**Product**
A six-axis arc welding robot arm on a floor pedestal, delivered with its torch and wire feeder unit. Builders of welding cells fit it into their own cells and connect it to their own control cabinet.

**Why**
Cell builders want one arm that arrives ready to weld small and medium steel parts on tables about 800 mm high.

**Targets**
- 1,500 a year
- Payload 6 kg, torch included; reach 1,373 mm from waist axis to wrist centre
- Axis speeds from waist to flange: 150, 160, 170, 400, 400 and 520°/s
- Steady wrist loads: 15 N·m in roll, 9 N·m in bend, 5 N·m at the flange
- Waist travel at least 300°, forearm roll at least 340°
- Repeatability ±0.1 mm at the wire tip
- Arm at most 150 kg without pedestal and welding equipment
- Floor plate within 500 × 500 mm

**Must fit**
- Tool face to ISO 9409-1-40-4-M6
- The buyer's cabinet: 200 V three-phase, 1 kW mean draw; 90 V at 2 A for brakes, 5 V at 1 A for encoders; two cables at the rear of the arm's foot
- Welding current (350 A at 60 % duty), gas, control and wire, which come from overhead
- The chosen 2.7 kg torch with its own wire drive, and a feeder unit of 4.5 kg, 177 × 134 × 105 mm, which rides on the arm

**Safety and surroundings**
- Spatter, grinding dust, 0 to 45 °C
- ISO 10218-1; a waist overrun at full speed must be stopped mechanically
- Welding current must not reach the arm's frame
- A two-channel signal tells the cell when the arm faces the welding side; the zone is set on site

**Maker**
A machinery works with machining, sheet metal, welding, gear cutting and assembly, and the usual suppliers of castings, forgings, mouldings, heat treatment, coatings, drives and cables.

---

**What the arm has to hold**

The worst steady load is the arm stretched out level. I allow 12 kg for the upper arm, 29 kg for the elbow with feeder and supports, 12 kg for forearm and wrist, and 6 kg of payload. The shoulder then holds 9.81 × (12 × 0.3 + 29 × 0.68 + 12 × 1.1 + 6 × 1.37) = 439 N·m. Lifting that at 160°/s takes 439 × 2.79 = 1.2 kW, though only for moments. The elbow holds about 9.81 × (29 × 0.08 + 12 × 0.5 + 6 × 0.77) = 127 N·m. The waist carries no weight in its direction of turn, but must swing 12 × 0.45² + 29 × 0.83² + 12 × 1.25² + 6 × 1.52² = 55 kg·m².

**Reach and link lengths**

The shoulder stands 150 mm ahead of the waist axis, the upper arm is 600 mm long, and the forearm runs 615 mm from an axis 100 mm above the elbow. Stretched out, that gives 150 + 600 + √(100² + 615²) = 1,373 mm. A 400 mm pedestal puts the shoulder 850 mm above the floor, just over table height.

The elbow motor could sit at the shoulder and work through a parallelogram. The motor weighs 3.8 kg, so this would save only 3.8 × 9.81 × 0.6 = 22 N·m at the shoulder, and would add rods, bearings and a limit on folding. The motor stays on the elbow axis.

**Getting cables through a turning waist**

A motor on the waist axis would push the harness outside. At the turret's 128 mm radius, 340° of travel needs a loose loop of some 0.76 m in the spatter. Instead the waist has a hollow cycloidal reducer, and its motor stands 84 mm off the axis, driving a centre gear through 24 and 88 teeth. The harness rises through a fixed pipe with a 44 mm bore. It is clamped 420 mm apart on the axis, so ±170° twists it by 405° per metre. The four thick power cables run there as loose cores.

Welding lines stay out of the waist and plug into a stand on the turret.

**Three main drives**

The waist's overall ratio is 32.54 × 88/24 = 119. Its 490 N·m brings the outstretched arm to 150°/s in 55 × 2.62/490 = 0.29 s. The shoulder has a 121:1 cycloidal reducer good for 600 N·m against the 439 needed. The elbow has 141:1 and 225 N·m against 127. All three reducers contain the joint's main bearings, so the links bolt straight to them. At 4,000 and 5,000 rpm the motors would give 201, 198 and 213°/s, above the speeds asked.

**A wrist with cables inside**

Motors behind the elbow could drive bend and twist through concentric shafts, but those shafts would fill the bore that the cables need. So the bend motor lies across the forearm and the twist motor, 1.1 kg, sits in the tilting wrist.

Roll uses three spur stages, 49:1, to an output shaft with a 28 mm bore. A hollow strain wave unit would have less play, but its motor could not sit on the axis either, so it would still need a gear stage. Bend uses a spur train of 52:1 along the forearm. Twist has a 50:1 strain wave reducer. Rated torques are 45, 22 and 16 N·m against 15, 9 and 5.

The flanks stay as hobbed and hardened, with backlash of a tenth of the module. Thin sprung scissor gears close the output meshes: eight 57 N springs at 42 mm radius hold 19 N·m in roll, and six at 29 mm hold 9.9 N·m in bend. The faster meshes keep their play.

**Light links, heavy foot**

The moving castings are A356 aluminium. In iron, the upper arm's casting alone would go from 9 to about 24 kg, and all of them together would take the arm past 150 kg. The base does not move, so it is cast iron.

At 1,500 a year, sand casting suits the base, turret, upper arm and elbow casing, and the forearm and wrist housing are cored castings too. They get some 3 mm of stock on most machined faces and at least 1.1° of draft outside. The flatter gear covers and side support are gravity die cast. Gears are 16MnCr5, hobbed and case-hardened, with ground bores and journals. Brackets are laser-cut and bent. The pedestal is a 350 mm square tube welded between 20 mm plates, with a 440 mm foot.

The wrist turns between two tines, one of them a bolted side support. Their bearing seats cannot be bored in line here, so each is bored in the set-up that reams its dowel holes. A peeled shim then sets the bearing preload.

**Stopping an overrun**

Waist, shoulder and elbow have fixed stops beyond their working ranges. At the waist the outstretched arm, feeder included, brings ½ × 55 × 2.62² = 189 J. Motor and centre gear add ½ × 0.001 × 312² + ½ × 0.004 × 85² = 63 J. Rubber alone would only take a touch at teaching speed, so the steel stop has a tongue 20 mm wide at its root and 25 mm thick that yields. Its plastic moment is 25 × 20²/4 × 345 = 863 N·m, which over 45 mm gives 19.2 kN, and at 215 mm radius 19.2 × 215 = 4,128 N·m. A runaway motor pushes on with about three times its rated 6 N·m, or 3 × 6 × 119 × 0.8 = 1,714 N·m at the waist. A tongue 13 mm wide would hold 1,741 N·m and hardly slow it. This one absorbs the blow in (189 + 63)/(4,128 − 1,714) = 0.1 rad, or about 6°, with the motor still pushing. The stop is then replaced.

The turret's M16 stop screw takes the 19.2 kN on its head, 17 mm below the casting. Tipping over the head's edge, 12 mm off its axis, pulls it with 19.2 × 17/12 = 27 kN, under the 50 kN to which it is tightened. The stop itself pulls at one of its two M10 screws with 19.2 × 98/66 = 29 kN. They are of class 12.9 and yield at about 63 kN. Both leave room for a tongue whose steel is stronger than its rated 345 N/mm².

**Welding lines, earth and zone signal**

The feeder rides on a tray over the elbow. Torch lines leave through clamps at the tray's lip and hang in a slack loop beside the forearm. The wire conduit goes up the arm and through an eye on a braced mast. A laminate disc separates the torch from the flange, and a plastic bush separates the conduit coupling from its stand.

Two cams clamp anywhere along a T-slotted ring on the turret, and a two-output safety switch on the base reads them. Six brakes draw 1.2 A of the 2 A available, and six encoders 0.6 A of 1 A. Four cells at the base keep the encoder counts.

**Building and servicing it**

The turret is built upside down with reducer, ring and base, then turned over onto the pedestal. Shoulder reducer, upper arm, elbow and forearm follow as bench-built units. Welding equipment comes next and then the harness, which is drawn up the pipe as the connector panel goes in. The waist motor goes on after the upper waist clip is closed. The twist motor's lead, which bends with every tilt of the wrist, is a separate spare that plugs in under the side cover. Gear covers have jacking threads.

**Check against the brief**

Payload torque is met on every axis by the ratings above. Reach is met at 1,373 mm, and speeds are met by motor speed and ratio: at the wrist 5,000 rpm gives 610, 581 and 600°/s against 400, 400 and 520. Wrist loads are met by the rated torques. In bend the springs hold 9.9 N·m against 9 plus the wrist's own weight, which leaves that weight only 0.9. Its moment has to be worked out, and stiffer gear springs fitted if it is more, before play there under full load is tested. Waist travel is met at 340° against 300°. Roll turns 380° on the bare arm. With the torch on, the 340° asked is missed until it is worked out how much remains once the torch cable's tight poses are barred. The floor plate is met at 440 mm against 500, and table height by the 850 mm shoulder. The tool face is met with four M6 threads on a 40 mm circle, a 50 mm spigot and a 25 mm recess, and the supply currents are met as counted above. Two cables, power and signal, plug in at the base's rear, and the four overhead welding lines at the turret's stand. The 2.7 kg torch leaves 3.3 kg of payload for its mount and lines, and the feeder has its place on the tray. Arm mass is met on an estimate of 135 kg against 150, still to be weighed. The processes suit 1,500 a year. Mean power, the welding lines' heating at 350 A, service in spatter, dust and 45 °C, the crash stop, insulation, the zone signal and conformity with ISO 10218-1 are to be tested.

Repeatability is missed when a point is approached from changing sides. The fast meshes leave just under 3 minutes of arc at roll and at bend, and over the 550 mm from bend axis to wire tip that is up to 0.5 mm each. At full reach the waist's pinion mesh adds 0.15/66/32.54 × 1,923 = 0.13 mm. Approached from one side, ±0.1 mm is to be tested. Ground flanks would allow closer meshes and reduce this. Springing the fast wheels too would not reach ±0.1 mm, as the waist reducer's own play, usually up to 1 minute of arc, moves the tip 0.00029 × 1,923 = 0.56 mm. The manual therefore has each point approached from one side, which is also how ISO 9283 measures repeatability. Whether that is enough for the buyer has still to be asked, and until then the miss stays open.

Other matters are unsettled too. With the torch fitted, the manual sets limits for the cell's software: it holds bend between −95° and +110°, less toward the tray, and bars some flange angles where the conduit would kink. The torch lines bend to about R25 at the extremes. A jacket that cracks there bares the welding current, so the software must bar all poses that bend the cable tighter than its maker allows; the travel this costs is to be worked out. In every pose the clamps at the tray's lip turn the cable 88° within 54 mm, a radius of 54/1.54 = 35 mm and under the four diameters that even a fixed cable usually needs. A safe bend is missed there: new places and angles for both clamps, and the lines' lengths between them, have to be worked out. The model that follows has neither this wider bend nor the barred poses, and both hold up its release.

design.py (build123d, millimetres) builds the pieces and their assembly, and ends with product, the parts list, where each made piece names the folder of its shop programs. Its other words: bodies: what moves as one, the first standing still; joins: how the copies of a body hold; joints: a tree, each at 0 in the pose drawn; couples: gears, screws, belts and cables; cables: drawn only; order: each copy with the way it comes from, and how far; show: about six seconds of the product at work; stands: false if it is held, hung or bolted down; mounted: what a wall, door or bench holds; carries: the load of its use; yearly: how many are made in a year; spec: the ratings, loads, sizes and flows of such a product; drives: what moves each axis; tools: tool points with their payload; harnesses: wires and cables with their ends, holds and runs, cut to length; tolerances: datums, sizes and fits that matter, by piece. Part 1 of 6:

FILE: design.py
"""Six-axis arc welding arm, 6 kg, 1,373 mm reach, on its pedestal, with wire feeder and servo torch.

Each link is drawn in its own frame as the arm stands at zero: x forward, y to the arm's left, z up.
"""
import math
from collections import namedtuple
from functools import cache

from build123d import *


# ---------------------------------------------------------------- axes
PEDESTAL_H = 400
SHOULDER = SHOULDER_X, SHOULDER_Z = 150, 450
UPPER_ARM_L = 600
ELBOW_OFFSET = 100
FOREARM_L = 615
FLANGE_X = 100
BASE_TURN = -90  # the base's front looks along -y
POSE = {"J1": 96, "J2": 13, "J3": 29, "J4": 0, "J5": 50, "J6": -46}
# The bare arm's ranges. The cell's software keeps the torch off arm and tray: J5 stays between -95 and +110, and where it bends toward the tray,
# over -80 (J4 between -100 and +50) and under +80 (J4 past -130 or +80). It keeps J2 under 155 over the pedestal's corners,
# under 145 over the J1 stop (J1 between -130 and -95) and under 130 over the zone switch and the hoods (J1 past +130).
# As with any torch that is fed from outside the wrist, it also bars the sectors where the inlet aims at a tine and the wire conduit would bend under R100.
RANGE = {"J1": (-170, 170), "J2": (-90, 160), "J3": (-152, 76), "J4": (-190, 190), "J5": (-140, 140), "J6": (-360, 360)}

# ---------------------------------------------------------------- standards
DRAFT, LEAST_DRAFT = 1.5, 1.1
LEAD_IN = 0.5
PLAY, CLOSE_PLAY = 0.04, 0.01  # comes off each pilot, and off those that centre the strain wave set (h6)
DOWEL_POSITION = 0.03  # across the zone in which a dowel hole lies
J6_SEAT_POSITION = 0.02  # the same for the J6 motor's seat, about the circular spline's
PRESS, COLLAR_PRESS, DOWEL_PRESS = 0.02, 0.05, 0.01  # interference of a ground wheel, of the J5 seal collar, and of an m6 dowel
SEAL_PRESS, LIP_PRESS = 0.2, 0.6  # a shaft seal is that much larger than its bore, and its lip smaller than its shaft
END_FLOAT = 0.2  # of a gear shaft between its bearings
# With both J5 bearings pushed home, the gap behind the 6808 is 0.4 to 0.9. The shim is peeled to that gap plus the preload,
# which springs the two tines apart with about 300 N
SHIM_STOCK, SHIM_GAP, J5_PRELOAD = 1.2, 0.5, 0.1
JOURNAL_GRIP, HOUSING_GRIP, HOUSING_PLAY = 0.01, 0.01, 0.01  # a bearing's inner ring is pressed (k5); its outer ring is pressed (M7) or slides (H7)
NIP = 0.15  # a clamped bearing ring stands this far out of its seat: more than the 0.12 by which it may be narrow
DOWEL_SLIP = 0.02  # a dowel's hole is reamed this much larger in the piece that comes off
PITCH = {3: 0.5, 4: 0.7, 5: 0.8, 6: 1, 8: 1.25, 10: 1.5, 12: 1, 16: 2, 20: 1.5}  # M12 and M20 are the fine threads of fittings
CLEARANCE = {3: 3.4, 4: 4.5, 5: 5.5, 6: 6.6, 8: 9, 10: 11, 16: 18, 20: 22}  # ISO 273
COUNTERBORE = {4: 7.5, 5: 9.5, 6: 11, 10: 18, 16: 32}
CAP_HEAD = {3: (5.5, 2.5), 4: (7, 3), 5: (8.5, 4), 6: (10, 5), 8: (13, 6), 10: (16, 8), 16: (24, 14)}  # ISO 4762: head, key
WAYS = {"+X": (1, 0, 0), "-X": (-1, 0, 0), "+Y": (0, 1, 0), "-Y": (0, -1, 0), "+Z": (0, 0, 1), "-Z": (0, 0, -1)}

# A hole pattern: its face looks along way and lies at level; spots are the two other coordinates, in the order x, y, z.
Holes = namedtuple("Holes", "kind way level spots d depth through head sink", defaults=(False, 0, 0))
Bore = namedtuple("Bore", "way spot d mouth floor lead_in")  # a seat has a lead-in and is finished to IT7; a room is only cleared
Gear = namedtuple("Gear", "module teeth start end")
Round = namedtuple("Round", "outside inside edge", defaults=((), 0.5))  # steps of (diameter, from, to) along z, and the chamfer
Bearing = namedtuple("Bearing", "bore outer width")
Key = namedtuple("Key", "side length seat hub")  # DIN 6885: depth in the shaft and in the hub
Fold = namedtuple("Fold", "t radius start angle")  # a blank that folds up from x = start
Mark = namedtuple("Mark", "way level start end")  # a witness line: the two of a joint meet at its zero
MARK_W, MARK_DEPTH = 1.5, 1.2


def ring(d, count, start=0, centre=(0, 0)):
    return polar(d, [start + 360 * k / count for k in range(count)], centre)


def polar(d, angles, centre=(0, 0)):
    return [(centre[0] + d / 2 * math.cos(math.radians(a)), centre[1] + d / 2 * math.sin(math.radians(a))) for a in angles]


def both_sides(spots):
    return [(u, side * v) for u, v in spots for side in (1, -1)]


def tapped(way, level, spots, size, depth, through=False):
    return Holes("tap", way, level, spots, size, depth, through)


def cleared(way, level, spots, size, depth, sink=0):
    return Holes("drill", way, level, spots, CLEARANCE[size], depth, True, COUNTERBORE[size] if sink else 0, sink)


def reamed(way, level, spots, d, depth, through=False):
    return Holes("ream", way, level, spots, d, depth, through)


def seat(way, d, mouth, floor, spot=(0, 0)):
    return Bore(way, spot, d, mouth, floor, LEAD_IN)


def room(way, d, mouth, floor, spot=(0, 0)):
    return Bore(way, spot, d, mouth, floor, 0)


def journal(bearing):
    return bearing.bore + JOURNAL_GRIP


def housing_bore(bearing):
    return bearing.outer + HOUSING_PLAY


def witness(way, level, angle, inner, outer, centre=(0, 0)):
    return Mark(way, level, *[polar(2 * r, [angle], centre)[0] for r in (inner, outer)])


def moved(frame, spots):
    return [tuple((frame * Pos(*spot)).position)[:2] for spot in spots]


def bearing_seats(way, bearing, mouth, floor, spots):
    """Blind seats for a bearing's outer ring, each with a relief under the inner ring."""
    relief = floor + math.copysign(0.5, floor - mouth)
    return [bore for spot in spots for bore in (seat(way, housing_bore(bearing), mouth, floor, spot), room(way, bearing.outer - 4, floor, relief, spot))]


def outer_face(fold):
    """Where the outside of a square fold's upright leg lies."""
    return fold.start + fold.radius + fold.t


def centres(a, b):
    return a.module * (a.teeth + b.teeth) / 2


def meeting(a, to_a, b, to_b):
    """The point at these distances from a and b, left of the line from a to b."""
    span = math.dist(a, b)
    turn = math.acos((span ** 2 + to_a ** 2 - to_b ** 2) / (2 * span * to_a))
    return polar(2 * to_a, [math.degrees(math.atan2(b[1] - a[1], b[0] - a[0]) + turn)], a)[0]


# ---------------------------------------------------------------- bought units
Motor = namedtuple("Motor", "frame corner flange pilot pilot_h circle screw stator body cap shaft shoulder seat_end thread tip key")
LARGE = Motor(130, 165, 10, 110, 3.5, 145, 8, 92, 130, 38, 19, 10, 36, 10, 48, Key(6, 20, 3.5, 2.8))  # J1, J2
MEDIUM = Motor(90, 118, 8, 80, 3, 100, 6, 98, 140, 24, 11, 8, 24, 6, 32, Key(4, 10, 2.5, 1.8))  # J3, J4
SMALL = Motor(60, 78, 6, 50, 2.5, 70, 5, 45, 67, 18, 8, 18, 29, 3, 29, Key(3, 8, 1.8, 1.4))  # J5, J6
POWER_SOCKET_H, ENCODER_SOCKET_H = 14, 8
FRAME_GROOVE, FRAME_GROOVES_AT = (3, 0.6), (-20, -15, 15, 20)  # between the ribs along the medium motors' sides
LABEL_FIELD = (0.36, 0.13, 0.5)  # sunk in an encoder cap's crown: length and width as parts of the frame, and depth
SMALL_POWER_AT, SMALL_ENCODER_AT = (4, -29), (4, -39.5)  # the wrist motors' two sunk sockets: across and along the side
MOTOR_RING = {LARGE: (114, 2), MEDIUM: (83, 1.5), SMALL: (52, 1.5)}  # O-rings in the flange faces

# Cycloidal reducers: the case's seat is z = 0, the output looks along +z
Reducer = namedtuple("Reducer", "spigot depth outer flange nose circle screw carrier output bore out_circle out_screw out_count thread")
J2_REDUCER = Reducer(148, 20, 183, 22, 42, 166, 8, 124, 47, 32, 96, 10, 12, 19)
J3_REDUCER = Reducer(110, 10, 135, 18, 45, 122, 6, 88, 50, 26, 64, 8, 8, 15)
J1_CASE_D, J1_SPIGOT_D, J1_CARRIER_D, J1_CARRIER_BORE = 222, 182, 160, 66  # hollow reducer
J1_CARRIER_Z, J1_CASE_Z, J1_FLANGE_Z, J1_SEAT_Z, J1_TOP_Z = 237, 247, 270, 292, 298
J1_CARRIER_SPOTS, J1_CASE_SPOTS = ring(128, 9), ring(204, 8, 22.5)  # the two even M10 rings of size 50C, both screwed from below
RATIO = {"J1": -32.54, "J2": 121, "J3": -141, "J6": -50}  # turns of each reducer's input for one of its joint
OUTPUT_RING, SPIGOT_RING_Z = {J2_REDUCER: (70, 2), J3_REDUCER: (44, 2)}, 3  # O-rings; those of the outputs lie inside the screws

CENTRE_BEARING, J4_BEARING = Bearing(60, 78, 10), Bearing(60, 90, 13)
J5_BEARING, J5_SIDE_BEARING, J6_BEARING = Bearing(50, 65, 7), Bearing(40, 52, 7), Bearing(30, 55, 10)
# The wrist's gear shafts run in 6900s (static rating 1.27 kN); the two ends beside the output gears, which take up to 1.7 kN, in 6001s (2.36 kN).
SHAFT_BEARING, HEAVY_BEARING = Bearing(10, 22, 6), Bearing(12, 28, 8)
PIPE_SEAL, J4_REAR_SEAL, J4_SEAL, J5_SEAL, J6_SEAL = Bearing(50, 62, 5), Bearing(60, 80, 7), Bearing(70, 85, 8), Bearing(55, 68, 5), Bearing(50, 58, 4)
J4_KEY, J5_KEY = Key(4, 8, 2.5, 1.8), Key(3, 6, 1.8, 1.4)
# A mesh's backlash, in modules. It lets the centres close by 0.11 mm at module 0.8 and 0.2 at 1.5, where quench distortion and pilot play take 0.10 and 0.15.
BACKLASH = 0.1
# Beside the output gears of J4 and J5 lies a thin scissor gear, which springs of 57 N turn against the other flanks: 19 N m on J4 and 9.9 on J5,
# more than the allowed loads. The play left is that of the two fast meshes, under 3 minutes of arc at each joint
SPRING_D, SPRING_WIRE, SPRING_COILS, SPRING_FREE, SPRING_FITTED = 5, 1, 7, 14.5, 12
POCKET_L, POCKET_W, POCKET_R, POCKET_DEPTH = 15, 8, 1.4, 2.55
Scissor = namedtuple("Scissor", "circle springs")
J4_SPRINGS, J5_SPRINGS = Scissor(84, 8), Scissor(58, 6)
CLIP_W, CLIP_WALL, CLIP_LEGS, CLIP_REACH = 15, 2.8, 2.2, 9  # P-clips: the screw stands CLIP_REACH beside the bundle
WAIST_BUNDLE, ARM_BUNDLE, WELD_BUNDLE, TORCH_BUNDLE, WRIST_BUNDLE, CONDUIT_D = 20, 18, 22, 20, 12, 9
WELD_SOCKET_L, GAS_SOCKET_L, CONTROL_SOCKET_L, SWITCH_SOCKET_L, SENSOR_L, COUPLING_L = (16, 24), (14, 20), (18, 16), (10, 14), (52, 18), (32, 26)  # inside and outside their panels
BUSH_AF, BUSH_HEAD, BUSH_L = 27, 6, 12  # the welding wire is live: a plastic bush keeps the conduit's coupling off the earthed stand

# ---------------------------------------------------------------- pedestal and base
PLATE_T, TOP_PLATE, FOOT_PLATE, PLATE_HOLE = 20, 390, 440, 180
COLUMN, COLUMN_WALL, COLUMN_R = 350, 8, 24
ANCHOR_HOLE, ANCHOR_SPOTS = 22, both_sides([(192, 192), (-192, 192)])
PLATE_TOOLING = both_sides([(135, 85), (-135, 85)])  # screws hold both plates here while their edges are broken
FOOT, FOOT_R, FOOT_T, FOOT_SEAT = 290, 18, 18, 16
FOOT_SPOTS = both_sides([(124, 124), (-124, 124)])
STOCK = 3  # on the castings' machined faces
BASE_H, BASE_ROOF, BASE_REAR = 240, 218, -148
BASE_PLAN = [(50, -50, 73), (50, 50, 73), (-50, 63, 60), (-139.5, 87, 14), (-139.5, -87, 14), (-50, -63, 60)]  # at the foot
BASE_HOLLOW = [(50, -50, 58), (50, 50, 58), (-50, 63, 45), (-130, 78, 8), (-130, -78, 8), (-50, -63, 45)]  # inside a 15 mm wall
WINDOW_W, WINDOW_Z = 132, (34, 194)  # behind the connector panel
PANEL_W, PANEL_Z, PANEL_T = 172, (22, 216), 5
PANEL_SPOTS = [(y, z) for y in (-78, 78) for z in (33, 119, 205)]
SOCKET_Y, SOCKET_Z = 31, {"power": 88, "signal": 156}
SOCKET_CUT, SOCKET_PITCH = (66, 35), (83, 32)  # heavy-duty bulkhead housing, size 10B
BATTERY_AT, BATTERY_BOX = (-45, 158), (56, 76, 62)
EARTH_AT, SWITCH_SOCKET_AT = (24, 46), (-48, 88)
BASE_EARTHS, PEDESTAL_EARTH = [(y, FOOT_T / 2) for y in (92, 108)], (-178, 60)  # the earth straps' own screws, on faces that are masked from paint
PIPE_BORE, PIPE_FLANGE_D, PIPE_SEAT_Z, PIPE_SPOTS = 44, 78, 231, ring(64, 4, 45)
BASE_CLIP_Z, BASE_BRACKET_PITCH = 56, 16  # a bracket on the panel holds the harness upright on the J1 axis
SWITCH_AT, SWITCH_BRACKET_Z = (-264, -14), 190  # the zone switch looks up at the cams on the ring
BASE_HALF, NAME_PLATE, NAME_PLATE_Z = 123, (96, 50, 2), 88  # the front and side walls at the foot; the plate on the left wall
FRONT_WALL = Pos(BASE_HALF, 0, -STOCK) * Rot(0, -LEAST_DRAFT, 0) * Pos(0, 0, STOCK)  # leans in by the draft
GAUGE_X, GAUGE_Z, GAUGE_CUTTER = 117.5, 193, (50, 14)  # a side cutter of that diameter and width mills the seat of the two gauge screws
GAUGE_HOLES = [tapped("+X", GAUGE_X, [(-35, GAUGE_Z), (-3, GAUGE_Z)], 6, 14, True)]  # two screws blank the threads for the mastering gauge
GAUGE_OVERRUN = 6  # the seat stays flat this far past each screw
GAUGE_SEAT_ENDS = [y + side * GAUGE_OVERRUN for (y, _), side in zip(GAUGE_HOLES[0].spots, (-1, 1))]
# J1's stop: the head of an M16 screw under the turret's left meets a buffer on either side of a nose on the base's right wall, 2.5 degrees past each end
BUFFER_D, BUFFER_T, STOP_T = 20, 6, 25
J1_STOP_R, J1_STOP_Z, J1_BUFFER_Z, J1_STOP_BAR, J1_STOP_NOSE = 215, 217, 232, (16, 76), (20, 11, 16)  # the nose: width, and length inside and outside the radius
J1_STOP_Y, J1_STOP_SCREW = -117, (0, J1_STOP_R)  # the milled step in the base's wall, and the screw's place on the turret
J1_STOP_TONGUE, J1_STOP_FLARE = ((-164, 24), (-170, 20), (-199, 15)), 32
J1_STOP_SPOTS = [(x, J1_STOP_Z + 12) for x in (-28, 28)]
J1_ZERO_D, J1_ZERO_SPOT = 6, (0, -157)  # at J1's zero a pin drops through the ring plate into the stop
J1_STOP_HOLES = [cleared("-Y", J1_STOP_Y - J1_STOP_BAR[0], J1_STOP_SPOTS, 10, J1_STOP_BAR[0]), Holes("drill", "+Z", J1_STOP_Z + STOP_T, [J1_ZERO_SPOT], J1_ZERO_D, 12)]
SWITCH_BRACKET_SPOTS = [(y, SWITCH_BRACKET_Z) for y in (4, 28)]
PEDESTAL_HOLES = [tapped("+Z", 0, FOOT_SPOTS, 16, PLATE_T, True), tapped("+Z", 0, [PEDESTAL_EARTH], 6, 12), cleared("+Z", 0, PLATE_TOOLING, 8, PLATE_T)]
FOOT_PLATE_HOLES = [cleared("+Z", PLATE_T, PLATE_TOOLING, 8, PLATE_T)]
BASE_TOOLING = cleared("+Z", FOOT_T, both_sides([(80, 134), (-80, 134)]), 8, FOOT_T)  # screws hold it here for milling
BASE_BORES = [seat("+Z", J1_CARRIER_D, BASE_H, J1_CARRIER_Z), seat("+Z", PIPE_FLANGE_D, J1_CARRIER_Z, PIPE_SEAT_Z), room("+Z", PIPE_BORE, PIPE_SEAT_Z, BASE_ROOF - 1)]
BASE_HOLES = [
    cleared("+Z", FOOT_T, FOOT_SPOTS, 16, FOOT_T, FOOT_T - FOOT_SEAT),
    cleared("-Z", BASE_ROOF, J1_CARRIER_SPOTS, 10, J1_CARRIER_Z - BASE_ROOF, 2)._replace(head=20),
    tapped("+Z", PIPE_SEAT_Z, PIPE_SPOTS, 5, PIPE_SEAT_Z - BASE_ROOF, True),
    tapped("-X", BASE_REAR, PANEL_SPOTS, 5, 9),
    tapped("-Y", J1_STOP_Y, J1_STOP_SPOTS, 10, 22),
    tapped("-X", BASE_REAR, BASE_EARTHS, 6, 12),
]

# ---------------------------------------------------------------- turret
TURRET_D, SKIRT_Z, TURRET_TOP, SKIRT_BORE = 256, 252, 320, 230
DOME_D, DOME_Z = 164, 344
REAR_LEDGE = ((-150, -110), (310, 323), 22)  # under the harness behind the J1 motor: x, z, half width
RING_D, RING_W, RING_H, RING_SLOT = 506, 16, 33, (2, 6)
RING_UNDERCUT, HAMMER_NUT = (5.8, 10.6), (5.8, 10.4, 3)  # the slot is a T: depth and width of its back; width, length and thickness of its nuts
RING_START, RING_ARC, RING_NOTCH = 52, 318, (125, 44, 196)  # the ring turns with the turret, and is open where the upper arm swings down: x, from y, to y
RING_SPOTS = polar(RING_D - RING_W - 5, [RING_START + 7 + 38 * k for k in range(9)])
RING_HOLES = [tapped("-Z", 0, RING_SPOTS, 6, 12)]
RING_PLATE_T, RING_PLATE_BORE, RING_PLATE_SPOTS = 5, 226, ring((TURRET_D + SKIRT_BORE) / 2, 8, 22.5)
CAMS_AT, CAM_ARC, CAM_W, CAM_T = (72, 102.2), 30, 20, 12  # the zone cams clamp anywhere on the ring; here they mark the welding side, J1 66 to 126
CAM_SCREWS, CAM_HOLES = (-9, 9), [cleared("+X", RING_D / 2 + CAM_W, [(0, CAM_T / 2)], 5, CAM_W + 1)]
STOP_FOOT, STOP_TOE = (108, J1_STOP_R + 18, 32, 26), (18, 23)  # carries J1's stop screw: y from and to, half width and height; those of its tip
EYE_SEAT, REAR_EYE, BOSS_EYE = 26, (-94, -57), (SHOULDER_X, 26)  # for two M10 lifting eyes, which come out once the arm is bolted down
J1_PINION, J1_GEAR = Gear(1.5, 24, 22, 36), Gear(1.5, 88, 316, 328)
J1_MOTOR_Y, J1_MOTOR_Z = -centres(J1_PINION, J1_GEAR), 352
J1_PAD_W, J1_PAD_END, J1_PAD_BACK = 142, -152, 58
J1_PINION_ROOM, J1_PINION_FLOOR = 44, J1_TOP_Z
CENTRE_BEARING_Z, PIPE_SEAL_Z, GEAR_ROOF_Z = 329, 340, 331
CENTRE_SEAT_Z = CENTRE_BEARING_Z + CENTRE_BEARING.width + END_FLOAT  # a shoulder over the outer ring only
CENTRE_GEAR_SPOTS = ring(84, 6)
BOSS_R, BOSS_Y, NECK_Y = 97, 58, 46
J2_MOTOR_Y, J2_RECESS_D = 15, 170
# Boss and neck are one teardrop. The boss's rim runs on down the neck's front, round a scoop, and sweeps out into the table.
NECK, RIM_Y, RIM_EDGE = [(*SHOULDER, BOSS_R), (82, 322, 26), (108, 290, 32), (132, 324, 52)], -7, 5  # x, z, radius
NECK_SCOOP, SCOOP_Y = [(*SHOULDER, 84), (98, 346, 20), (146, 357, 31)], -1
NECK_SWEEP = [(-3, [(129, 316, 48), (180, 354, 18), (82, 326, 20), (82, 282, 18)]),  # y, then x, z and radius of its corners
              (-12, [(124, 309, 42), (158, 330, 18), (80, 318, 18), (80, 281, 18)]),
              (-25, [(114, 300, 35), (135, 314, 18), (74, 311, 16), (74, 280, 18)]),
              (-44, [(98, 292, 31), (114, 308, 17), (62, 307, 15), (62, 279, 18)]),
              (-70, [(76, 289, 29), (90, 306, 16), (44, 306, 14), (44, 278, 18)])]
STOP_LUG, STOP_LUG_Y = [(28, 330), (100, 290), (159, 290), (123.5, 398), (28, 398)], 63  # meets the stop block at J2 -96 and its pad at +162, before anything else touches
TURRET_FLAT_Y, TURRET_BRACKET_Z, TURRET_BRACKET_PITCH = 124, 303, 34
POST_Y, POST_CLIP, REAR_CLIP, REAR_CLIP_Z = 188, (112, 140), (-88, 55), 319  # for the harness and the welding lines
LOOP_CLIP, LOOP_CLIP_RISE = (22, 43), 40  # on the post's inner face; it aims the harness at J2, so that the loop bends evenly both ways
SOCKET_STAND_Y, STAND_SOCKETS = 233, {"weld": 168, "gas": 139, "control": 114, "wire": 78}  # where the cell's welding lines and wire conduit plug in from the rear: heights on the stand
STAND_SPOTS = [(x, SOCKET_STAND_Y) for x in (-15, 15)]
TURRET_BRACKET_SPOTS = [(side * TURRET_BRACKET_PITCH / 2, TURRET_BRACKET_Z) for side in (1, -1)]
POST_SPOTS = [(side * TURRET_BRACKET_PITCH / 2, POST_Y) for side in (1, -1)]
WAIST_CLIP_Z = 476
WAIST_CLIP_H = WAIST_CLIP_Z - J1_MOTOR_Z
GREASE_PORT_Z, J1_INLET, J2_VENT = 308, (-52, 14), (SHOULDER_X + 12, SHOULDER_Z + 69)
GUARD_TURN, GUARD_Y, GUARD_SCREW, GUARD_EAR = 118, 22, (107, 14), (80, 116, 24, 42)  # the ear: from and to along the radius, half width, far face
GUARD_FRAME = Pos(SHOULDER_X, SHOULDER_Z) * Rot(0, 0, GUARD_TURN)
GUARD_SPOTS = moved(GUARD_FRAME, both_sides([GUARD_SCREW]))
TURRET_CLAMP_SPOTS = [(-22, 46), (6, 46)]
J2_OPENING, J3_OPENING = 96, 60  # grease rooms between motor and reducer
TURRET_BORES = [
    room("-Z", SKIRT_BORE - 2, SKIRT_Z, J1_SEAT_Z),
    seat("-Z", J1_SPIGOT_D, J1_SEAT_Z, J1_TOP_Z + 1),
    seat("-Z", housing_bore(CENTRE_BEARING), GEAR_ROOF_Z, CENTRE_SEAT_Z),
    room("-Z", CENTRE_BEARING.outer - 4, CENTRE_SEAT_Z, PIPE_SEAL_Z),
    seat("-Z", PIPE_SEAL.outer, PIPE_SEAL_Z, PIPE_SEAL_Z + PIPE_SEAL.width),
    room("+Z", PIPE_BORE, J1_MOTOR_Z, PIPE_SEAL_Z + PIPE_SEAL.width - 1),
    seat("+Z", LARGE.pilot, J1_MOTOR_Z, J1_MOTOR_Z - 4, (0, J1_MOTOR_Y)),
    room("+Z", J1_PINION_ROOM, J1_MOTOR_Z, J1_PINION_FLOOR, (0, J1_MOTOR_Y)),
    room("+Y", 2 * BOSS_R + 2, STOP_LUG_Y + 1, BOSS_Y, SHOULDER),
    seat("+Y", J2_REDUCER.spigot, BOSS_Y, BOSS_Y - J2_REDUCER.depth - 1, SHOULDER),
    room("+Y", J2_OPENING, BOSS_Y, J2_MOTOR_Y, SHOULDER),
    room("-Y", J2_RECESS_D, RIM_Y - 1, J2_MOTOR_Y, SHOULDER),
    seat("-Y", LARGE.pilot, J2_MOTOR_Y, J2_MOTOR_Y + 4, SHOULDER),
]
TURRET_HOLES = [
    tapped("-Z", J1_SEAT_Z, J1_CASE_SPOTS, 10, 20.5),
    tapped("+Z", J1_MOTOR_Z, ring(LARGE.circle, 4, 45, (0, J1_MOTOR_Y)), 8, 12),
    tapped("+Z", J1_MOTOR_Z, TURRET_CLAMP_SPOTS, 6, 12),
    tapped("-Y", J2_MOTOR_Y, ring(LARGE.circle, 4, 45, SHOULDER), 8, 12),
    tapped("-Y", -TURRET_D / 2, [(0, GREASE_PORT_Z)], 10, 24, True),
    tapped("+Y", BOSS_Y, ring(J2_REDUCER.circle, 12, 0, SHOULDER), 8, 15),
    tapped("+Y", TURRET_FLAT_Y, TURRET_BRACKET_SPOTS, 6, 14),
    tapped("-Y", GUARD_Y, GUARD_SPOTS, 5, 12),
    tapped("+Z", REAR_CLIP_Z, [REAR_CLIP], 6, 10),
    tapped("+Z", J1_MOTOR_Z, [J1_INLET], 6, J1_MOTOR_Z - GEAR_ROOF_Z, True),
    tapped("-Y", J2_MOTOR_Y, [J2_VENT], 6, BOSS_Y - J2_REDUCER.depth - 1 - J2_MOTOR_Y, True),
    tapped("-Z", SKIRT_Z, RING_PLATE_SPOTS, 5, 9),
    tapped("-Z", SKIRT_Z, [J1_STOP_SCREW], 16, STOP_FOOT[3], True),
    Holes("tap", "+Z", TURRET_TOP + 4, [REAR_EYE], 10, 21, False, EYE_SEAT, 3.5),
    Holes("tap", "+Z", SHOULDER_Z + BOSS_R, [BOSS_EYE], 10, 21, False, EYE_SEAT, 2.5),
]
TURRET_TOOLING = [cleared("-Z", REAR_LEDGE[1][0], [(REAR_LEDGE[0][0] + 11, 0)], 8, 13), cleared("-Z", SKIRT_Z, [(0, 185)], 8, STOP_FOOT[3])]  # screws hold it here for milling
TURRET_MARKS = [witness("+Y", BOSS_Y, 0, BOSS_R - 4, BOSS_R + 2, SHOULDER)]

# ---------------------------------------------------------------- upper arm
ARM_NEAR, ARM_PARTING, ARM_FAR = 66, 118, 125
ARM_HUB_R, ARM_HALF, ARM_TOP_R = 103, 63, 78
ARM_WAIST = ((190, 300), (480, 300))  # where the flanks turn, and the blends' radii
ARM_POCKET_Z, ARM_POCKET_HALF, ARM_FLOOR = (142, 486), 51, 116
ARM_CROSS_Z, ARM_CROSS_LEAN, ARM_RIB, ARM_RIB_Y = 312, 19, 9, 71
ARM_SKIRT_GAP, PILOT_DEPTH, JOINT_PLATE_T = 3, 3, 4
J2_OUTPUT_Y = BOSS_Y + J2_REDUCER.output
STOP_BLOCK, STOP_Z, STOP_PAD, STOP_PAD_END, STOP_PAD_T = (80, 32, 15), 129, 18, 2, 12
STOP_SPOTS = [(x, STOP_Z - 3) for x in (-24, 24)]
STOP_HOLES = [cleared("+Z", STOP_BLOCK[2], STOP_SPOTS, 10, STOP_BLOCK[2], 10)]
J3_STOP, J3_STOP_R, J3_STOP_TURN = (44, 26), 99, -10  # the block under the elbow, with a buffer on each end
J3_OVERRUN, J3_BUFFER_H = 3, 14  # the elbow's lugs meet the buffers this far past each end of J3
J3_STOP_HOLES = [cleared("+Z", STOP_T, [(x, -J3_STOP_R) for x in (-10.5, 10.5)], 10, STOP_T, 10)]
ARM_CLIP_SPOTS, ARM_CLIP_Y = [(44, 250), (44, 350)], 140  # bosses for the harness
ELBOW_Y = 62
J3_OUTPUT_Y = ELBOW_Y + J3_REDUCER.output
J2_OUTPUT_SPOTS = ring(J2_REDUCER.out_circle, J2_REDUCER.out_count)
J3_OUTPUT_SPOTS = ring(J3_REDUCER.out_circle, J3_REDUCER.out_count, 0, (0, UPPER_ARM_L))
ARM_TOOLING = cleared("+Y", ARM_FAR, [(side * x, z) for x, z in ((80, 0), (59, UPPER_ARM_L)) for side in (1, -1)], 6, ARM_FAR - J2_OUTPUT_Y + PILOT_DEPTH)  # screws hold it here for milling
ARM_HUBS = [(J2_REDUCER, 0, J2_OUTPUT_Y), (J3_REDUCER, UPPER_ARM_L, J3_OUTPUT_Y)]
ARM_BORES = [bore for r, z, output in ARM_HUBS
             for bore in (seat("-Y", r.carrier, output - PILOT_DEPTH, output, (0, z)), room("+Y", r.carrier + 10, ARM_FAR + STOCK, ARM_FAR, (0, z)))]
ARM_HOLES = [
    cleared("+Y", ARM_FAR, J2_OUTPUT_SPOTS, 10, ARM_FAR - J2_OUTPUT_Y),
    cleared("+Y", ARM_FAR, J3_OUTPUT_SPOTS, 8, ARM_FAR - J3_OUTPUT_Y),
    tapped("+Y", ARM_FAR, [(0, 0)], 6, ARM_FAR - J2_OUTPUT_Y, True),  # grease inlets
    tapped("+Y", ARM_FAR, [(0, UPPER_ARM_L)], 6, ARM_FAR - J3_OUTPUT_Y, True),
    tapped("+Y", ARM_CLIP_Y, ARM_CLIP_SPOTS, 6, 12),
    tapped("-Y", ARM_NEAR, STOP_SPOTS, 10, 18),
    tapped("-Y", ARM_NEAR, moved(Pos(0, UPPER_ARM_L) * Rot(0, 0, J3_STOP_TURN), J3_STOP_HOLES[0].spots), 10, 23),
]
ARM_MARKS = [witness("-Y", ARM_NEAR, 0, ARM_HUB_R - 10, ARM_HUB_R + 1), witness("-Y", ARM_NEAR, 180, ARM_TOP_R - 9, ARM_TOP_R + 1, (0, UPPER_ARM_L))]

# ---------------------------------------------------------------- elbow
ELBOW_R, ELBOW_RIM_Y, ELBOW_PARTING, J3_MOTOR_Y, MOTOR_SPOT_D = 75, 30, 50, 40, 124
CASE_REAR, J4_MOTOR_X, CASE_FLOOR, CASE_FRONT, CASE_SIDE, CASE_TOP = 87, 92, 104, 140, -122, 190
CASE_PLAN = [(46, 24, 16), (46, 174, 16), (-108, 176, 14), (-104, 58, 18), (-48, 36, 28)]  # y, z, radius
CASE_ROOM = [(0, 100, 57), (-58, 138, 28), (-77, 100, 35), (-55, 69, 35)]
ELBOW_WEB = [(0, 0, 70), (100, 22, 12), (100, 96, 12)]
ELBOW_COWL = [(40, [(58, -24, 8), (98, 22, 8), (98, 74, 8), (62, 54, 8)]), (0, [(72, -4, 8), (98, 22, 7), (98, 70, 7), (74, 56, 8)]),
              (-48, [(92, 20, 6), (99, 24, 4), (99, 64, 4), (92, 60, 6)])]  # y, then x, z and radius of its corners
ELBOW_LUGS = [[(4, 60), (4, 110), (20, 110), (70, 60)], [(4, 60), (4, 110), (30, 116), (40, 60)]]  # corners behind the buffer's face and out from J3: rear lug, front lug
J4_AXIS, J4_MOTOR_AT, J4_MOTOR_CORNERS = (0, ELBOW_OFFSET), (-65, 140), (45, 135, 225)  # the fourth corner overhangs the hollow shaft
J4_PINION = Gear(1, 22, 14, 24)
J4_WHEEL = Gear(1, 61, 0, 9)
J4_FIRST, J4_SECOND, J4_GEAR = Gear(1, 17, 115, 125.5), Gear(1.25, 17, 125, 139), Gear(1.25, 84, 125.5, 135)
J4_SCISSOR = J4_GEAR._replace(start=J4_GEAR.end, end=J4_SECOND.end)
J4_WHEEL_X = (J4_FIRST.start - J4_WHEEL.end, J4_SECOND.start - J4_WHEEL.end)
J4_FIRST_AT = meeting(J4_AXIS, 77, J4_MOTOR_AT, centres(J4_PINION, J4_WHEEL))
J4_SECOND_AT = meeting(J4_AXIS, centres(J4_SECOND, J4_GEAR), J4_FIRST_AT, centres(J4_FIRST, J4_WHEEL))
J4_SHAFT_X, J4_HUB_X, J4_OPENING, J4_PINION_ROOM, SEAL_BOSS_D = 99, 107, 63, 28, 87
COVER_RIM_X, J4_BEARING_X, COVER_FRONT, J4_SHOULDER_D = 149, 144, 157, 82
COVER_CROWN = [(0, 100, 60), (-74, 106, 24), (-55, 66, 22)]
CASE_SPOTS = [(48, 176), (-30, 178), (-106, 174), (-107, 60), (-48, 21), (48, 22), (0, 20), (-108, 138)]
CASE_DOWELS, CASE_JACKS = [(20, 176), (-80, 36)], [(4, 177), (-68, 29)]  # M4 screws in the jacks' threads lift the cover off
RETAINER_D, RETAINER_SPOTS = 116, ring(106, 8)
FOREARM_SPOTS = ring(43, 9, 90)
J3_VENT, J4_INLET, J4_DRAIN = polar(101, [225])[0], (-66, 156), (-55, 39)  # grease ports
MAST_X = 100
MAST_SPOTS, MAST_MIDDLE = [(MAST_X, 70), (MAST_X, 160)], [(MAST_X, 115)]
TRAY_SPOTS = both_sides([(100, 14), (128, 14)])
ELBOW_BORES = [
    room("+Y", 2 * ELBOW_R + 2, ELBOW_Y + STOCK, ELBOW_Y),
    seat("+Y", J3_REDUCER.spigot, ELBOW_Y, ELBOW_Y - J3_REDUCER.depth - 1),
    room("+Y", J3_OPENING, ELBOW_Y, J3_MOTOR_Y),
    room("-Y", MOTOR_SPOT_D, -10, J3_MOTOR_Y),
    seat("-Y", MEDIUM.pilot, J3_MOTOR_Y, J3_MOTOR_Y + 3.5),
    room("-X", MOTOR_SPOT_D, CASE_REAR - 2, J4_MOTOR_X, J4_MOTOR_AT),
    seat("-X", MEDIUM.pilot, J4_MOTOR_X, J4_MOTOR_X + 3.5, J4_MOTOR_AT),
    room("-X", J4_PINION_ROOM, J4_MOTOR_X, CASE_FLOOR + 1, J4_MOTOR_AT),
    seat("+X", J4_REAR_SEAL.outer, J4_HUB_X + J4_REAR_SEAL.width, J4_HUB_X, J4_AXIS),
    room("+X", J4_OPENING, J4_HUB_X + 1, CASE_REAR - 2, J4_AXIS),
    *bearing_seats("+X", SHAFT_BEARING, CASE_FLOOR, J4_SHAFT_X, (J4_FIRST_AT, J4_SECOND_AT)),
]
CASE_COVER_BORES = [
    seat("+X", housing_bore(J4_BEARING), COVER_FRONT - NIP, J4_BEARING_X, J4_AXIS),
    room("+X", J4_SHOULDER_D, COVER_FRONT, CASE_FRONT - 0.5, J4_AXIS),
    *bearing_seats("-X", SHAFT_BEARING, CASE_FRONT, CASE_FRONT + SHAFT_BEARING.width + END_FLOAT, [J4_FIRST_AT]),
    *bearing_seats("-X", HEAVY_BEARING, CASE_FRONT, CASE_FRONT + HEAVY_BEARING.width + END_FLOAT, [J4_SECOND_AT]),
]
ELBOW_HOLES = [
    tapped("+Y", ELBOW_Y, ring(J3_REDUCER.circle, 12), 6, 14),
    tapped("-Y", J3_MOTOR_Y, ring(MEDIUM.circle, 4) + [J3_VENT], 6, ELBOW_Y - J3_REDUCER.depth - 1 - J3_MOTOR_Y, True),
    tapped("-Y", CASE_SIDE, MAST_SPOTS, 6, 14),
    tapped("-Y", CASE_SIDE, MAST_MIDDLE, 6, 7.5),
    tapped("-X", J4_MOTOR_X, polar(MEDIUM.circle, J4_MOTOR_CORNERS, J4_MOTOR_AT), 6, 10),
    tapped("+X", CASE_FRONT, CASE_SPOTS, 5, 10),
    reamed("+X", CASE_FRONT, CASE_DOWELS, 5, 9),
    tapped("+Z", CASE_TOP, TRAY_SPOTS, 6, 13),
]
CASE_COVER_HOLES = [
    cleared("+X", COVER_RIM_X, CASE_SPOTS, 5, COVER_RIM_X - CASE_FRONT, 1),
    tapped("+X", COVER_FRONT - NIP, [(y, z + ELBOW_OFFSET) for y, z in RETAINER_SPOTS], 5, 9.5),
    tapped("+X", COVER_RIM_X, [J4_INLET, J4_DRAIN], 6, COVER_RIM_X - CASE_FRONT, True),
    tapped("+X", COVER_RIM_X, CASE_JACKS, 4, COVER_RIM_X - CASE_FRONT, True),
    reamed("-X", CASE_FRONT, CASE_DOWELS, 5 + DOWEL_SLIP, COVER_RIM_X - CASE_FRONT, True),
]
ELBOW_MARKS = [witness("+Y", ELBOW_Y, 180, ELBOW_R - 6, ELBOW_R + 2)]

# ---------------------------------------------------------------- forearm
TUBE_D, TUBE_WALL, TUBE_X, TUBE_FLOOR, TUBE_END, CABLE_BORE = 92, 6, 167, 172, 190, 28
FLARE = [(325, -46, 46, 46, 2), (355, -47, 46, 46, 2.2), (385, -53, 46, 47, 2.8), (415, -58, 46, 49, 3.8), (445, -60, 46, 51, 4.7), (478, -60, 46, 52, 5), (510, -60, 46, 52, 5)]  # x, y from, y to, half height, fullness
TINE_Y, GEAR_FLOOR_Y, GEAR_FACE_Y, GEAR_COVER_Y = 37.5, -46, -68, -76
COVER_STRIP, COVER_STRIP_H = [(471, 0, 17), (618, 0, 17)], 3  # the raised strip along the gear cover, over the shafts' bearings
GEAR_CASE = [(420, 0, 30), (484, -6, 50), (560, -6, 50), (FOREARM_L, 0, 55), (560, 6, 50), (484, 6, 50)]  # x, z, radius
GEAR_ROOM = [(428, 0, 16), (476, 0, 33), (FOREARM_L, 0, 41), (476, 0, 33)]
GEAR_COVER_SPOTS = both_sides([(408, 18), (468, 44), (534, 47), (598, 47), (653, 29)])
GEAR_COVER_DOWELS, GEAR_COVER_JACKS = [(500, 45), (566, -47)], [(514, 46), (552, -47)]
J5_PINION = Gear(0.8, 21, 21.5, 29)  # the J5 gears, measured along -y
J5_FIRST_WHEEL, J5_FIRST = Gear(0.8, 64, 54, 61), Gear(0.8, 19, 46.5, 54)
J5_SECOND_WHEEL, J5_SECOND = Gear(0.8, 72, 46.5, 53.5), Gear(1, 17, 53.5, 67.5)
J5_IDLER, J5_GEAR = Gear(1, 59, 57.8, J5_SECOND.end), Gear(1, 76, 57.5, J5_SECOND.end)
# The scissor gear bears on the second shaft through an idler of its own, so that one set of springs closes both of the idler's meshes.
J5_SCISSOR_IDLER, J5_SCISSOR = J5_IDLER._replace(start=54, end=57.2), J5_GEAR._replace(start=54, end=J5_GEAR.start)
J5_IDLER_X = FOREARM_L - centres(J5_IDLER, J5_GEAR)
J5_SECOND_X = J5_IDLER_X - centres(J5_SECOND, J5_IDLER)
J5_FIRST_X = J5_SECOND_X - centres(J5_FIRST, J5_SECOND_WHEEL)
J5_MOTOR_X, J5_MOTOR_Y = J5_FIRST_X - centres(J5_PINION, J5_FIRST_WHEEL), -31
J5_SHAFT_SPOTS = [(J5_FIRST_X, 0), (J5_SECOND_X, 0), (J5_IDLER_X, 0)]
J5_BEARING_Y, J5_BOSS_D, J5_BOSS_Y, J5_SHOULDER_D, J5_PINION_ROOM = -43, 74, -51.5, 61, 22
MOTOR_ROOM, MOTOR_ROOM_HALF = (371, 502), 33
SIDE_BEARING_Y, SUPPORT_Y, CHANNEL_Y, LID_T = 38, 58, 50, 2
SUPPORT = [(384, -24, 20), (500, -34, 14), (FOREARM_L, 0, 37), (500, 34, 14), (384, 24, 20)]
SUPPORT_WINDOW = [(386, -21.5, 10), (482, -21.5, 10), (482, 21.5, 10), (386, 21.5, 10)]
SUPPORT_CHANNEL = [(492, 0, 30), (FOREARM_L, 0, 28)]  # the J6 lead rolls in it, in a loop round J5
SUPPORT_SPOTS, SUPPORT_DOWELS = both_sides([(436, 39), (466, 39.5), (496, 39.5)]), [(384, 38), (486, -39)]
LID_SPOTS = both_sides([(394, 37.5), (516, 38), (590, 33.5)]) + [(647, 0)]
FOREARM_CLIP, STANDOFF_L = (386, 15), 25
SADDLE_AT, SADDLE_PITCH, SADDLE_W, SADDLE_T, LEAD_D = (506, 14), 16, 8, 1.5, 5  # the clamp of the J6 lead
SADDLE_SPOTS = polar(SADDLE_PITCH, (90, -90), SADDLE_AT)
GASKET_T, GASKET_GAP = 0.5, 0.4  # free and squeezed
J5_AXIS, J5_MOTOR_AT = (FOREARM_L, 0), (J5_MOTOR_X, 0)
SUPPORT_STEP, TINE_STEP = 362, FLARE[-1][0] + 1  # where the side support's seat and the tine's inner face begin
FOREARM_BORES = [
    seat("-X", J4_BEARING.bore + PLAY, TUBE_X, TUBE_FLOOR),
    room("-X", CABLE_BORE, TUBE_X, TUBE_END + 1),
    seat("+Y", SMALL.pilot, J5_MOTOR_Y, J5_MOTOR_Y - 3, J5_MOTOR_AT),
    room("-Y", J5_PINION_ROOM, GEAR_FACE_Y, J5_MOTOR_Y, J5_MOTOR_AT),
    seat("+Y", J5_SEAL.outer, -TINE_Y, J5_BEARING_Y + 0.5, J5_AXIS),
    seat("+Y", J5_BEARING.outer - HOUSING_GRIP, J5_BEARING_Y + 0.5, J5_BEARING_Y - J5_BEARING.width, J5_AXIS),
    room("+Y", J5_SHOULDER_D, -TINE_Y, J5_BOSS_Y - 1, J5_AXIS),
    *bearing_seats("-Y", SHAFT_BEARING, GEAR_FLOOR_Y, GEAR_FLOOR_Y + SHAFT_BEARING.width, J5_SHAFT_SPOTS),
]
GEAR_COVER_BORES = [*bearing_seats("+Y", SHAFT_BEARING, GEAR_FACE_Y, GEAR_FACE_Y - SHAFT_BEARING.width - END_FLOAT, J5_SHAFT_SPOTS[:2]),
                    *bearing_seats("+Y", HEAVY_BEARING, GEAR_FACE_Y, GEAR_FACE_Y - HEAVY_BEARING.width - END_FLOAT, J5_SHAFT_SPOTS[2:])]
SUPPORT_BORES = [seat("-Y", housing_bore(J5_SIDE_BEARING), TINE_Y, SIDE_BEARING_Y + J5_SIDE_BEARING.width + SHIM_GAP, J5_AXIS),
                 room("+Y", J5_SIDE_BEARING.outer - 6, SUPPORT_Y, SIDE_BEARING_Y + 5, J5_AXIS)]
FOREARM_HOLES = [
    tapped("-X", TUBE_FLOOR, FOREARM_SPOTS, 6, TUBE_END - TUBE_FLOOR, True),
    tapped("-Y", GEAR_FACE_Y, GEAR_COVER_SPOTS, 5, 12),
    reamed("-Y", GEAR_FACE_Y, GEAR_COVER_DOWELS, 4, 7),
    tapped("-Y", GEAR_FLOOR_Y, polar(SMALL.circle, (45, -45), J5_MOTOR_AT), 5, J5_MOTOR_Y - GEAR_FLOOR_Y, True),  # the motor's screws go in with sealant
    Holes("tap", "-Y", GEAR_FACE_Y, polar(SMALL.circle, (135, -135), J5_MOTOR_AT), 5, J5_MOTOR_Y - GEAR_FACE_Y, True, CLEARANCE[5], GEAR_FLOOR_Y - GEAR_FACE_Y),
    tapped("+Y", J5_MOTOR_Y, [FOREARM_CLIP], 6, 12),
    tapped("+Y", TINE_Y, SUPPORT_SPOTS, 5, 10),
    reamed("+Y", TINE_Y, SUPPORT_DOWELS, 4, 7),
]
GEAR_COVER_HOLES = [
    cleared("-Y", GEAR_COVER_Y, GEAR_COVER_SPOTS, 5, GEAR_FACE_Y - GEAR_COVER_Y, 4.5),
    tapped("-Y", GEAR_COVER_Y, [(420, 0), (434, 0), (651, 0)], 6, GEAR_FACE_Y - GEAR_COVER_Y, True),  # grease inlet, vent and outlet
    tapped("-Y", GEAR_COVER_Y, GEAR_COVER_JACKS, 4, GEAR_FACE_Y - GEAR_COVER_Y, True),
    reamed("+Y", GEAR_FACE_Y, GEAR_COVER_DOWELS, 4 + DOWEL_SLIP, 4),
]
SUPPORT_HOLES = [
    cleared("+Y", SUPPORT_Y, SUPPORT_SPOTS, 5, SUPPORT_Y - TINE_Y, 9),
    tapped("+Y", SUPPORT_Y, LID_SPOTS, 4, 10),
    tapped("+Y", CHANNEL_Y, SADDLE_SPOTS, 3, 5.5),
    reamed("-Y", TINE_Y, SUPPORT_DOWELS, 4 + DOWEL_SLIP, 4),
]
J4_MARK_AT = 67.5
FOREARM_MARKS = [witness("-X", TUBE_X, J4_MARK_AT, TUBE_D / 2 - 5, TUBE_D / 2 + 2)]
SUPPORT_MARKS = [witness("-Y", TINE_Y, 0, 31, 39, J5_AXIS)]

# ---------------------------------------------------------------- wrist
WRIST_REAR, WRIST_FRONT, WRIST_HALF_W, WRIST_HALF_H, WRIST_ROOM = -68, 40, 35.5, 42, 62
TRUNNION_Y, TRUNNION_PAD_D, TRUNNION_PILOT, SIDE_PAD_D = 36.5, 58, (16, 4), 44
LEAD_BORE, LEAD_BORE_AT, LEAD_CORE = 22, (-4, 4), 12  # over the J6 motor's sockets
WRIST_CLIP_TURN, WRIST_CLIP_R, WRIST_CLIP_REACH, WRIST_CLIP_WALL, WRIST_CLIP_W = -45, 11, 7, 0.8, 6  # holds the J6 lead on the trunnion's end
WRIST_CLIP_SPOT = polar(2 * WRIST_CLIP_R, [WRIST_CLIP_TURN])
J5_GEAR_Y, J5_GEAR_SPOTS = J5_BEARING_Y - J5_BEARING.width, ring(34, 8)
J6_MOTOR_X, J6_CASE_X, SPLINE_X = 29.5, 55, 52  # the circular spline lies half in the case and half in the bearing housing, and centres both
J6_CASE_SPOTS, J6_CASE_DOWELS, J6_SPOTS = both_sides([(26, 36), (-26, 36)]), [(13, 36.5), (-13, -36.5)], ring(68, 6, 30)
J6_D, J6_FLATS, J6_BEARING_X, J6_CAP_X, J6_FRONT = 78, 72, 80, 90, 96
J6_FLUTE_D, J6_FLUTES = 12, polar(J6_D + 8, (60, 120, 240, 300))  # along the bearing housing, between its screws
SPLINE_D, SPLINE_W, SPLINE_SPOTS, CUP_D, CUP_X, CUP_BOSS, CUP_SPOTS = 60, 6.5, ring(54, 12, 15), 43, 77.5, 3.5, ring(19, 6)  # strain wave set, size 17
CUP_BORE = 11  # it sits on the tool flange's spigot, which is turned in one chucking with the bearing's journal
TOOL_PILOT, TOOL_RECESS, TOOL_SPOTS, TOOL_DOWEL = 50, 25, ring(40, 4, 45), polar(40, [90])  # ISO 9409-1-40-4-M6
WRIST_HOLES = [tapped("+X", WRIST_FRONT, J6_CASE_SPOTS, 5, 17), reamed("+X", WRIST_FRONT, J6_CASE_DOWELS, 4, 6.5), tapped("-Y", J5_GEAR_Y, J5_GEAR_SPOTS, 5, 12),
               tapped("+Y", CHANNEL_Y, WRIST_CLIP_SPOT, 3, 7.5)]
WRIST_MARKS = [witness("+Y", WRIST_HALF_W, 0, 30, 38)]
WAVE_ROOM = 46  # passes the wave generator
J6_CASE_BORES = [seat("-X", SMALL.pilot, J6_MOTOR_X, J6_MOTOR_X + 3), room("-X", WAVE_ROOM, J6_MOTOR_X, SPLINE_X + 1), seat("+X", SPLINE_D, J6_CASE_X, SPLINE_X)]
WRIST_BORES = [room("+Y", LEAD_BORE, SUPPORT_Y, WRIST_ROOM / 2 - 1, LEAD_BORE_AT)]
J6_CASE_HOLES = [
    cleared("+X", J6_CASE_X, J6_CASE_SPOTS, 5, J6_CASE_X - WRIST_FRONT),
    tapped("+X", J6_CASE_X, J6_SPOTS, 4, 8.5),
    tapped("+X", SPLINE_X, SPLINE_SPOTS, 3, 7),
    tapped("-X", J6_MOTOR_X, ring(SMALL.circle, 4, 45), 5, 8),
    reamed("-X", WRIST_FRONT, J6_CASE_DOWELS, 4 + DOWEL_SLIP, 5),
]
J6_HOUSING_HOLES = [cleared("+Z", J6_CAP_X - NIP, J6_SPOTS, 4, J6_CAP_X - NIP - J6_CASE_X)]
J6_CAP_HOLES = [cleared("+Z", J6_FRONT, J6_SPOTS, 4, J6_FRONT - J6_CAP_X, 3)]
FLANGE_HOLES = [tapped("+Z", FLANGE_X, TOOL_SPOTS, 6, 10, True), reamed("+Z", FLANGE_X, TOOL_DOWEL, 6, 5), tapped("-Z", J6_BEARING_X + NIP, CUP_SPOTS, 5, 9.2)]
CLAMP_DISC_HOLES = [cleared("+Z", J6_BEARING_X, CUP_SPOTS, 5, J6_BEARING_X - CUP_X)]
J6_CAP_MARKS, FLANGE_MARKS = [witness("+Z", J6_FRONT, 0, 32, J6_D / 2 + 1)], [witness("+Z", FLANGE_X, 0, 22, TOOL_PILOT / 2 + 1)]

# ---------------------------------------------------------------- turned pieces


def tip_d(gear):
    return gear.module * (gear.teeth + 2)


def teeth_step(gear):
    return (tip_d(gear), gear.start, gear.end)


PIPE = Round([(PIPE_FLANGE_D - PLAY, PIPE_SEAT_Z, J1_CARRIER_Z), (PIPE_SEAL.bore, J1_CARRIER_Z, 344.5)], [(PIPE_BORE, PIPE_SEAT_Z, 344.5)], 0.8)
PIPE_HOLES = [cleared("-Z", PIPE_SEAT_Z, PIPE_SPOTS, 5, J1_CARRIER_Z - PIPE_SEAT_Z)]
J1_PINION_BLANK = Round([(30, LARGE.shoulder, J1_PINION.start), teeth_step(J1_PINION)], [(LARGE.shaft, LARGE.shoulder, J1_PINION.end)])
J1_GEAR_BLANK = Round([teeth_step(J1_GEAR)], [(66, J1_GEAR.start, J1_GEAR.end)])
J1_GEAR_HOLES = [cleared("+Z", J1_GEAR.end, CENTRE_GEAR_SPOTS, 5, J1_GEAR.end - J1_GEAR.start, 5.5)]
DRAW_NUT_AF, DRAW_NUT_L = 14, 32
DRAW_NUT_HOLES = [tapped("-Z", 0, [(0, 0)], 10, 14), tapped("+Z", DRAW_NUT_L, [(0, 0)], 6, 14, True)]
J4_PINION_BLANK = Round([(18, MEDIUM.shoulder, J4_PINION.start), teeth_step(J4_PINION)], [(MEDIUM.shaft, MEDIUM.shoulder, J4_PINION.end)], 0.3)
J4_WHEEL_BLANK = Round([teeth_step(J4_WHEEL)], [(12, J4_WHEEL.start, J4_WHEEL.end)], 0.3)
JOURNAL, HEAVY_JOURNAL = journal(SHAFT_BEARING), journal(HEAVY_BEARING)
J4_FIRST_BLANK = Round([(JOURNAL, J4_SHAFT_X, 105), (12 + PRESS, 105, J4_FIRST.start), teeth_step(J4_FIRST), (12, J4_FIRST.end, CASE_FRONT), (JOURNAL, CASE_FRONT, 146)], (), 0.3)
J4_SECOND_BLANK = Round([(JOURNAL, J4_SHAFT_X, 105), (11.8, 105, J4_FIRST.start), (12 + PRESS, J4_FIRST.start, J4_SECOND.start), teeth_step(J4_SECOND), (15, J4_SECOND.end, CASE_FRONT), (HEAVY_JOURNAL, CASE_FRONT, 148)], (), 0.3)
J4_SHAFT_END = TUBE_FLOOR - 0.5  # short of the forearm's floor, so that the screws clamp bearing and collar
SCISSOR_FLOAT, J4_SCISSOR_BORE, J5_SCISSOR_BORE, KEEPER_BORE, IDLER_BORE = 0.1, 72, 46, 68, 12
KEEPER_X = J4_SCISSOR.end + SCISSOR_FLOAT
J4_GEAR_BLANK = Round([(J4_REAR_SEAL.bore, J4_HUB_X, J4_GEAR.start), teeth_step(J4_GEAR), (J4_SCISSOR_BORE - PLAY, J4_GEAR.end, KEEPER_X),
                       (KEEPER_BORE + COLLAR_PRESS, KEEPER_X, J4_BEARING_X), (journal(J4_BEARING), J4_BEARING_X, J4_SHAFT_END)], [(CABLE_BORE, J4_HUB_X, J4_SHAFT_END)], 0.8)
J4_SCISSOR_BLANK = Round([teeth_step(J4_SCISSOR)], [(J4_SCISSOR_BORE, J4_SCISSOR.start, J4_SCISSOR.end)], 0.3)
J4_KEEPER = Round([(79, KEEPER_X, J4_BEARING_X - 0.8)], [(KEEPER_BORE, KEEPER_X, J4_BEARING_X - 0.8)], 0.3)
# An M4 setting screw holds each scissor gear wound, with its teeth in line, and comes out once it is in mesh.
J4_SETTING, J5_SETTING = [polar(s.circle, [180 / s.springs]) for s in (J4_SPRINGS, J5_SPRINGS)]
J4_GEAR_HOLES = [cleared("+Z", J4_SHAFT_END, FOREARM_SPOTS, 6, J4_SHAFT_END - J4_HUB_X), tapped("+Z", J4_GEAR.end, J4_SETTING, 4, J4_GEAR.end - J4_GEAR.start, True)]
J4_SCISSOR_HOLES = [cleared("-Z", J4_SCISSOR.start, J4_SETTING, 4, J4_SCISSOR.end - J4_SCISSOR.start)]
J4_COLLAR = Round([(J4_SEAL.bore, COVER_FRONT, TUBE_X)], [(J4_BEARING.bore - 2 * PRESS, COVER_FRONT, TUBE_X)])
RETAINER = Round([(RETAINER_D, COVER_FRONT, COVER_FRONT + J4_SEAL.width)], [(J4_SEAL.outer, COVER_FRONT, COVER_FRONT + J4_SEAL.width)])
RETAINER_HOLES = [cleared("+Z", COVER_FRONT + J4_SEAL.width, RETAINER_SPOTS, 5, J4_SEAL.width)]
RETAINER_MARKS = [witness("+Z", COVER_FRONT + J4_SEAL.width, J4_MARK_AT, TUBE_D / 2, RETAINER_D / 2 + 1)]
J5_PINION_BLANK = Round([(14, SMALL.shoulder, J5_PINION.start), teeth_step(J5_PINION)], [(SMALL.shaft, SMALL.shoulder, J5_PINION.end)], 0.3)
J5_FIRST_WHEEL_BLANK = Round([teeth_step(J5_FIRST_WHEEL)], [(12, J5_FIRST_WHEEL.start, J5_FIRST_WHEEL.end)], 0.3)
J5_SECOND_WHEEL_BLANK = Round([teeth_step(J5_SECOND_WHEEL)], [(12, J5_SECOND_WHEEL.start, J5_SECOND_WHEEL.end)], 0.3)
J5_LOW, J5_HIGH = -GEAR_FLOOR_Y, -GEAR_FACE_Y  # the shafts' shoulders
FLOOR_JOURNAL, COVER_JOURNAL = (JOURNAL, J5_LOW - SHAFT_BEARING.width, J5_LOW), (JOURNAL, J5_HIGH, J5_HIGH + SHAFT_BEARING.width)
J5_FIRST_BLANK = Round([FLOOR_JOURNAL, (12, J5_LOW, J5_FIRST.start), teeth_step(J5_FIRST), (12 + PRESS, J5_FIRST.end, J5_FIRST_WHEEL.end), (11.8, J5_FIRST_WHEEL.end, J5_HIGH), COVER_JOURNAL], (), 0.3)
J5_SECOND_BLANK = Round([FLOOR_JOURNAL, (12 + PRESS, J5_LOW, J5_SECOND.start), teeth_step(J5_SECOND), (12, J5_SECOND.end, J5_HIGH), COVER_JOURNAL], (), 0.3)
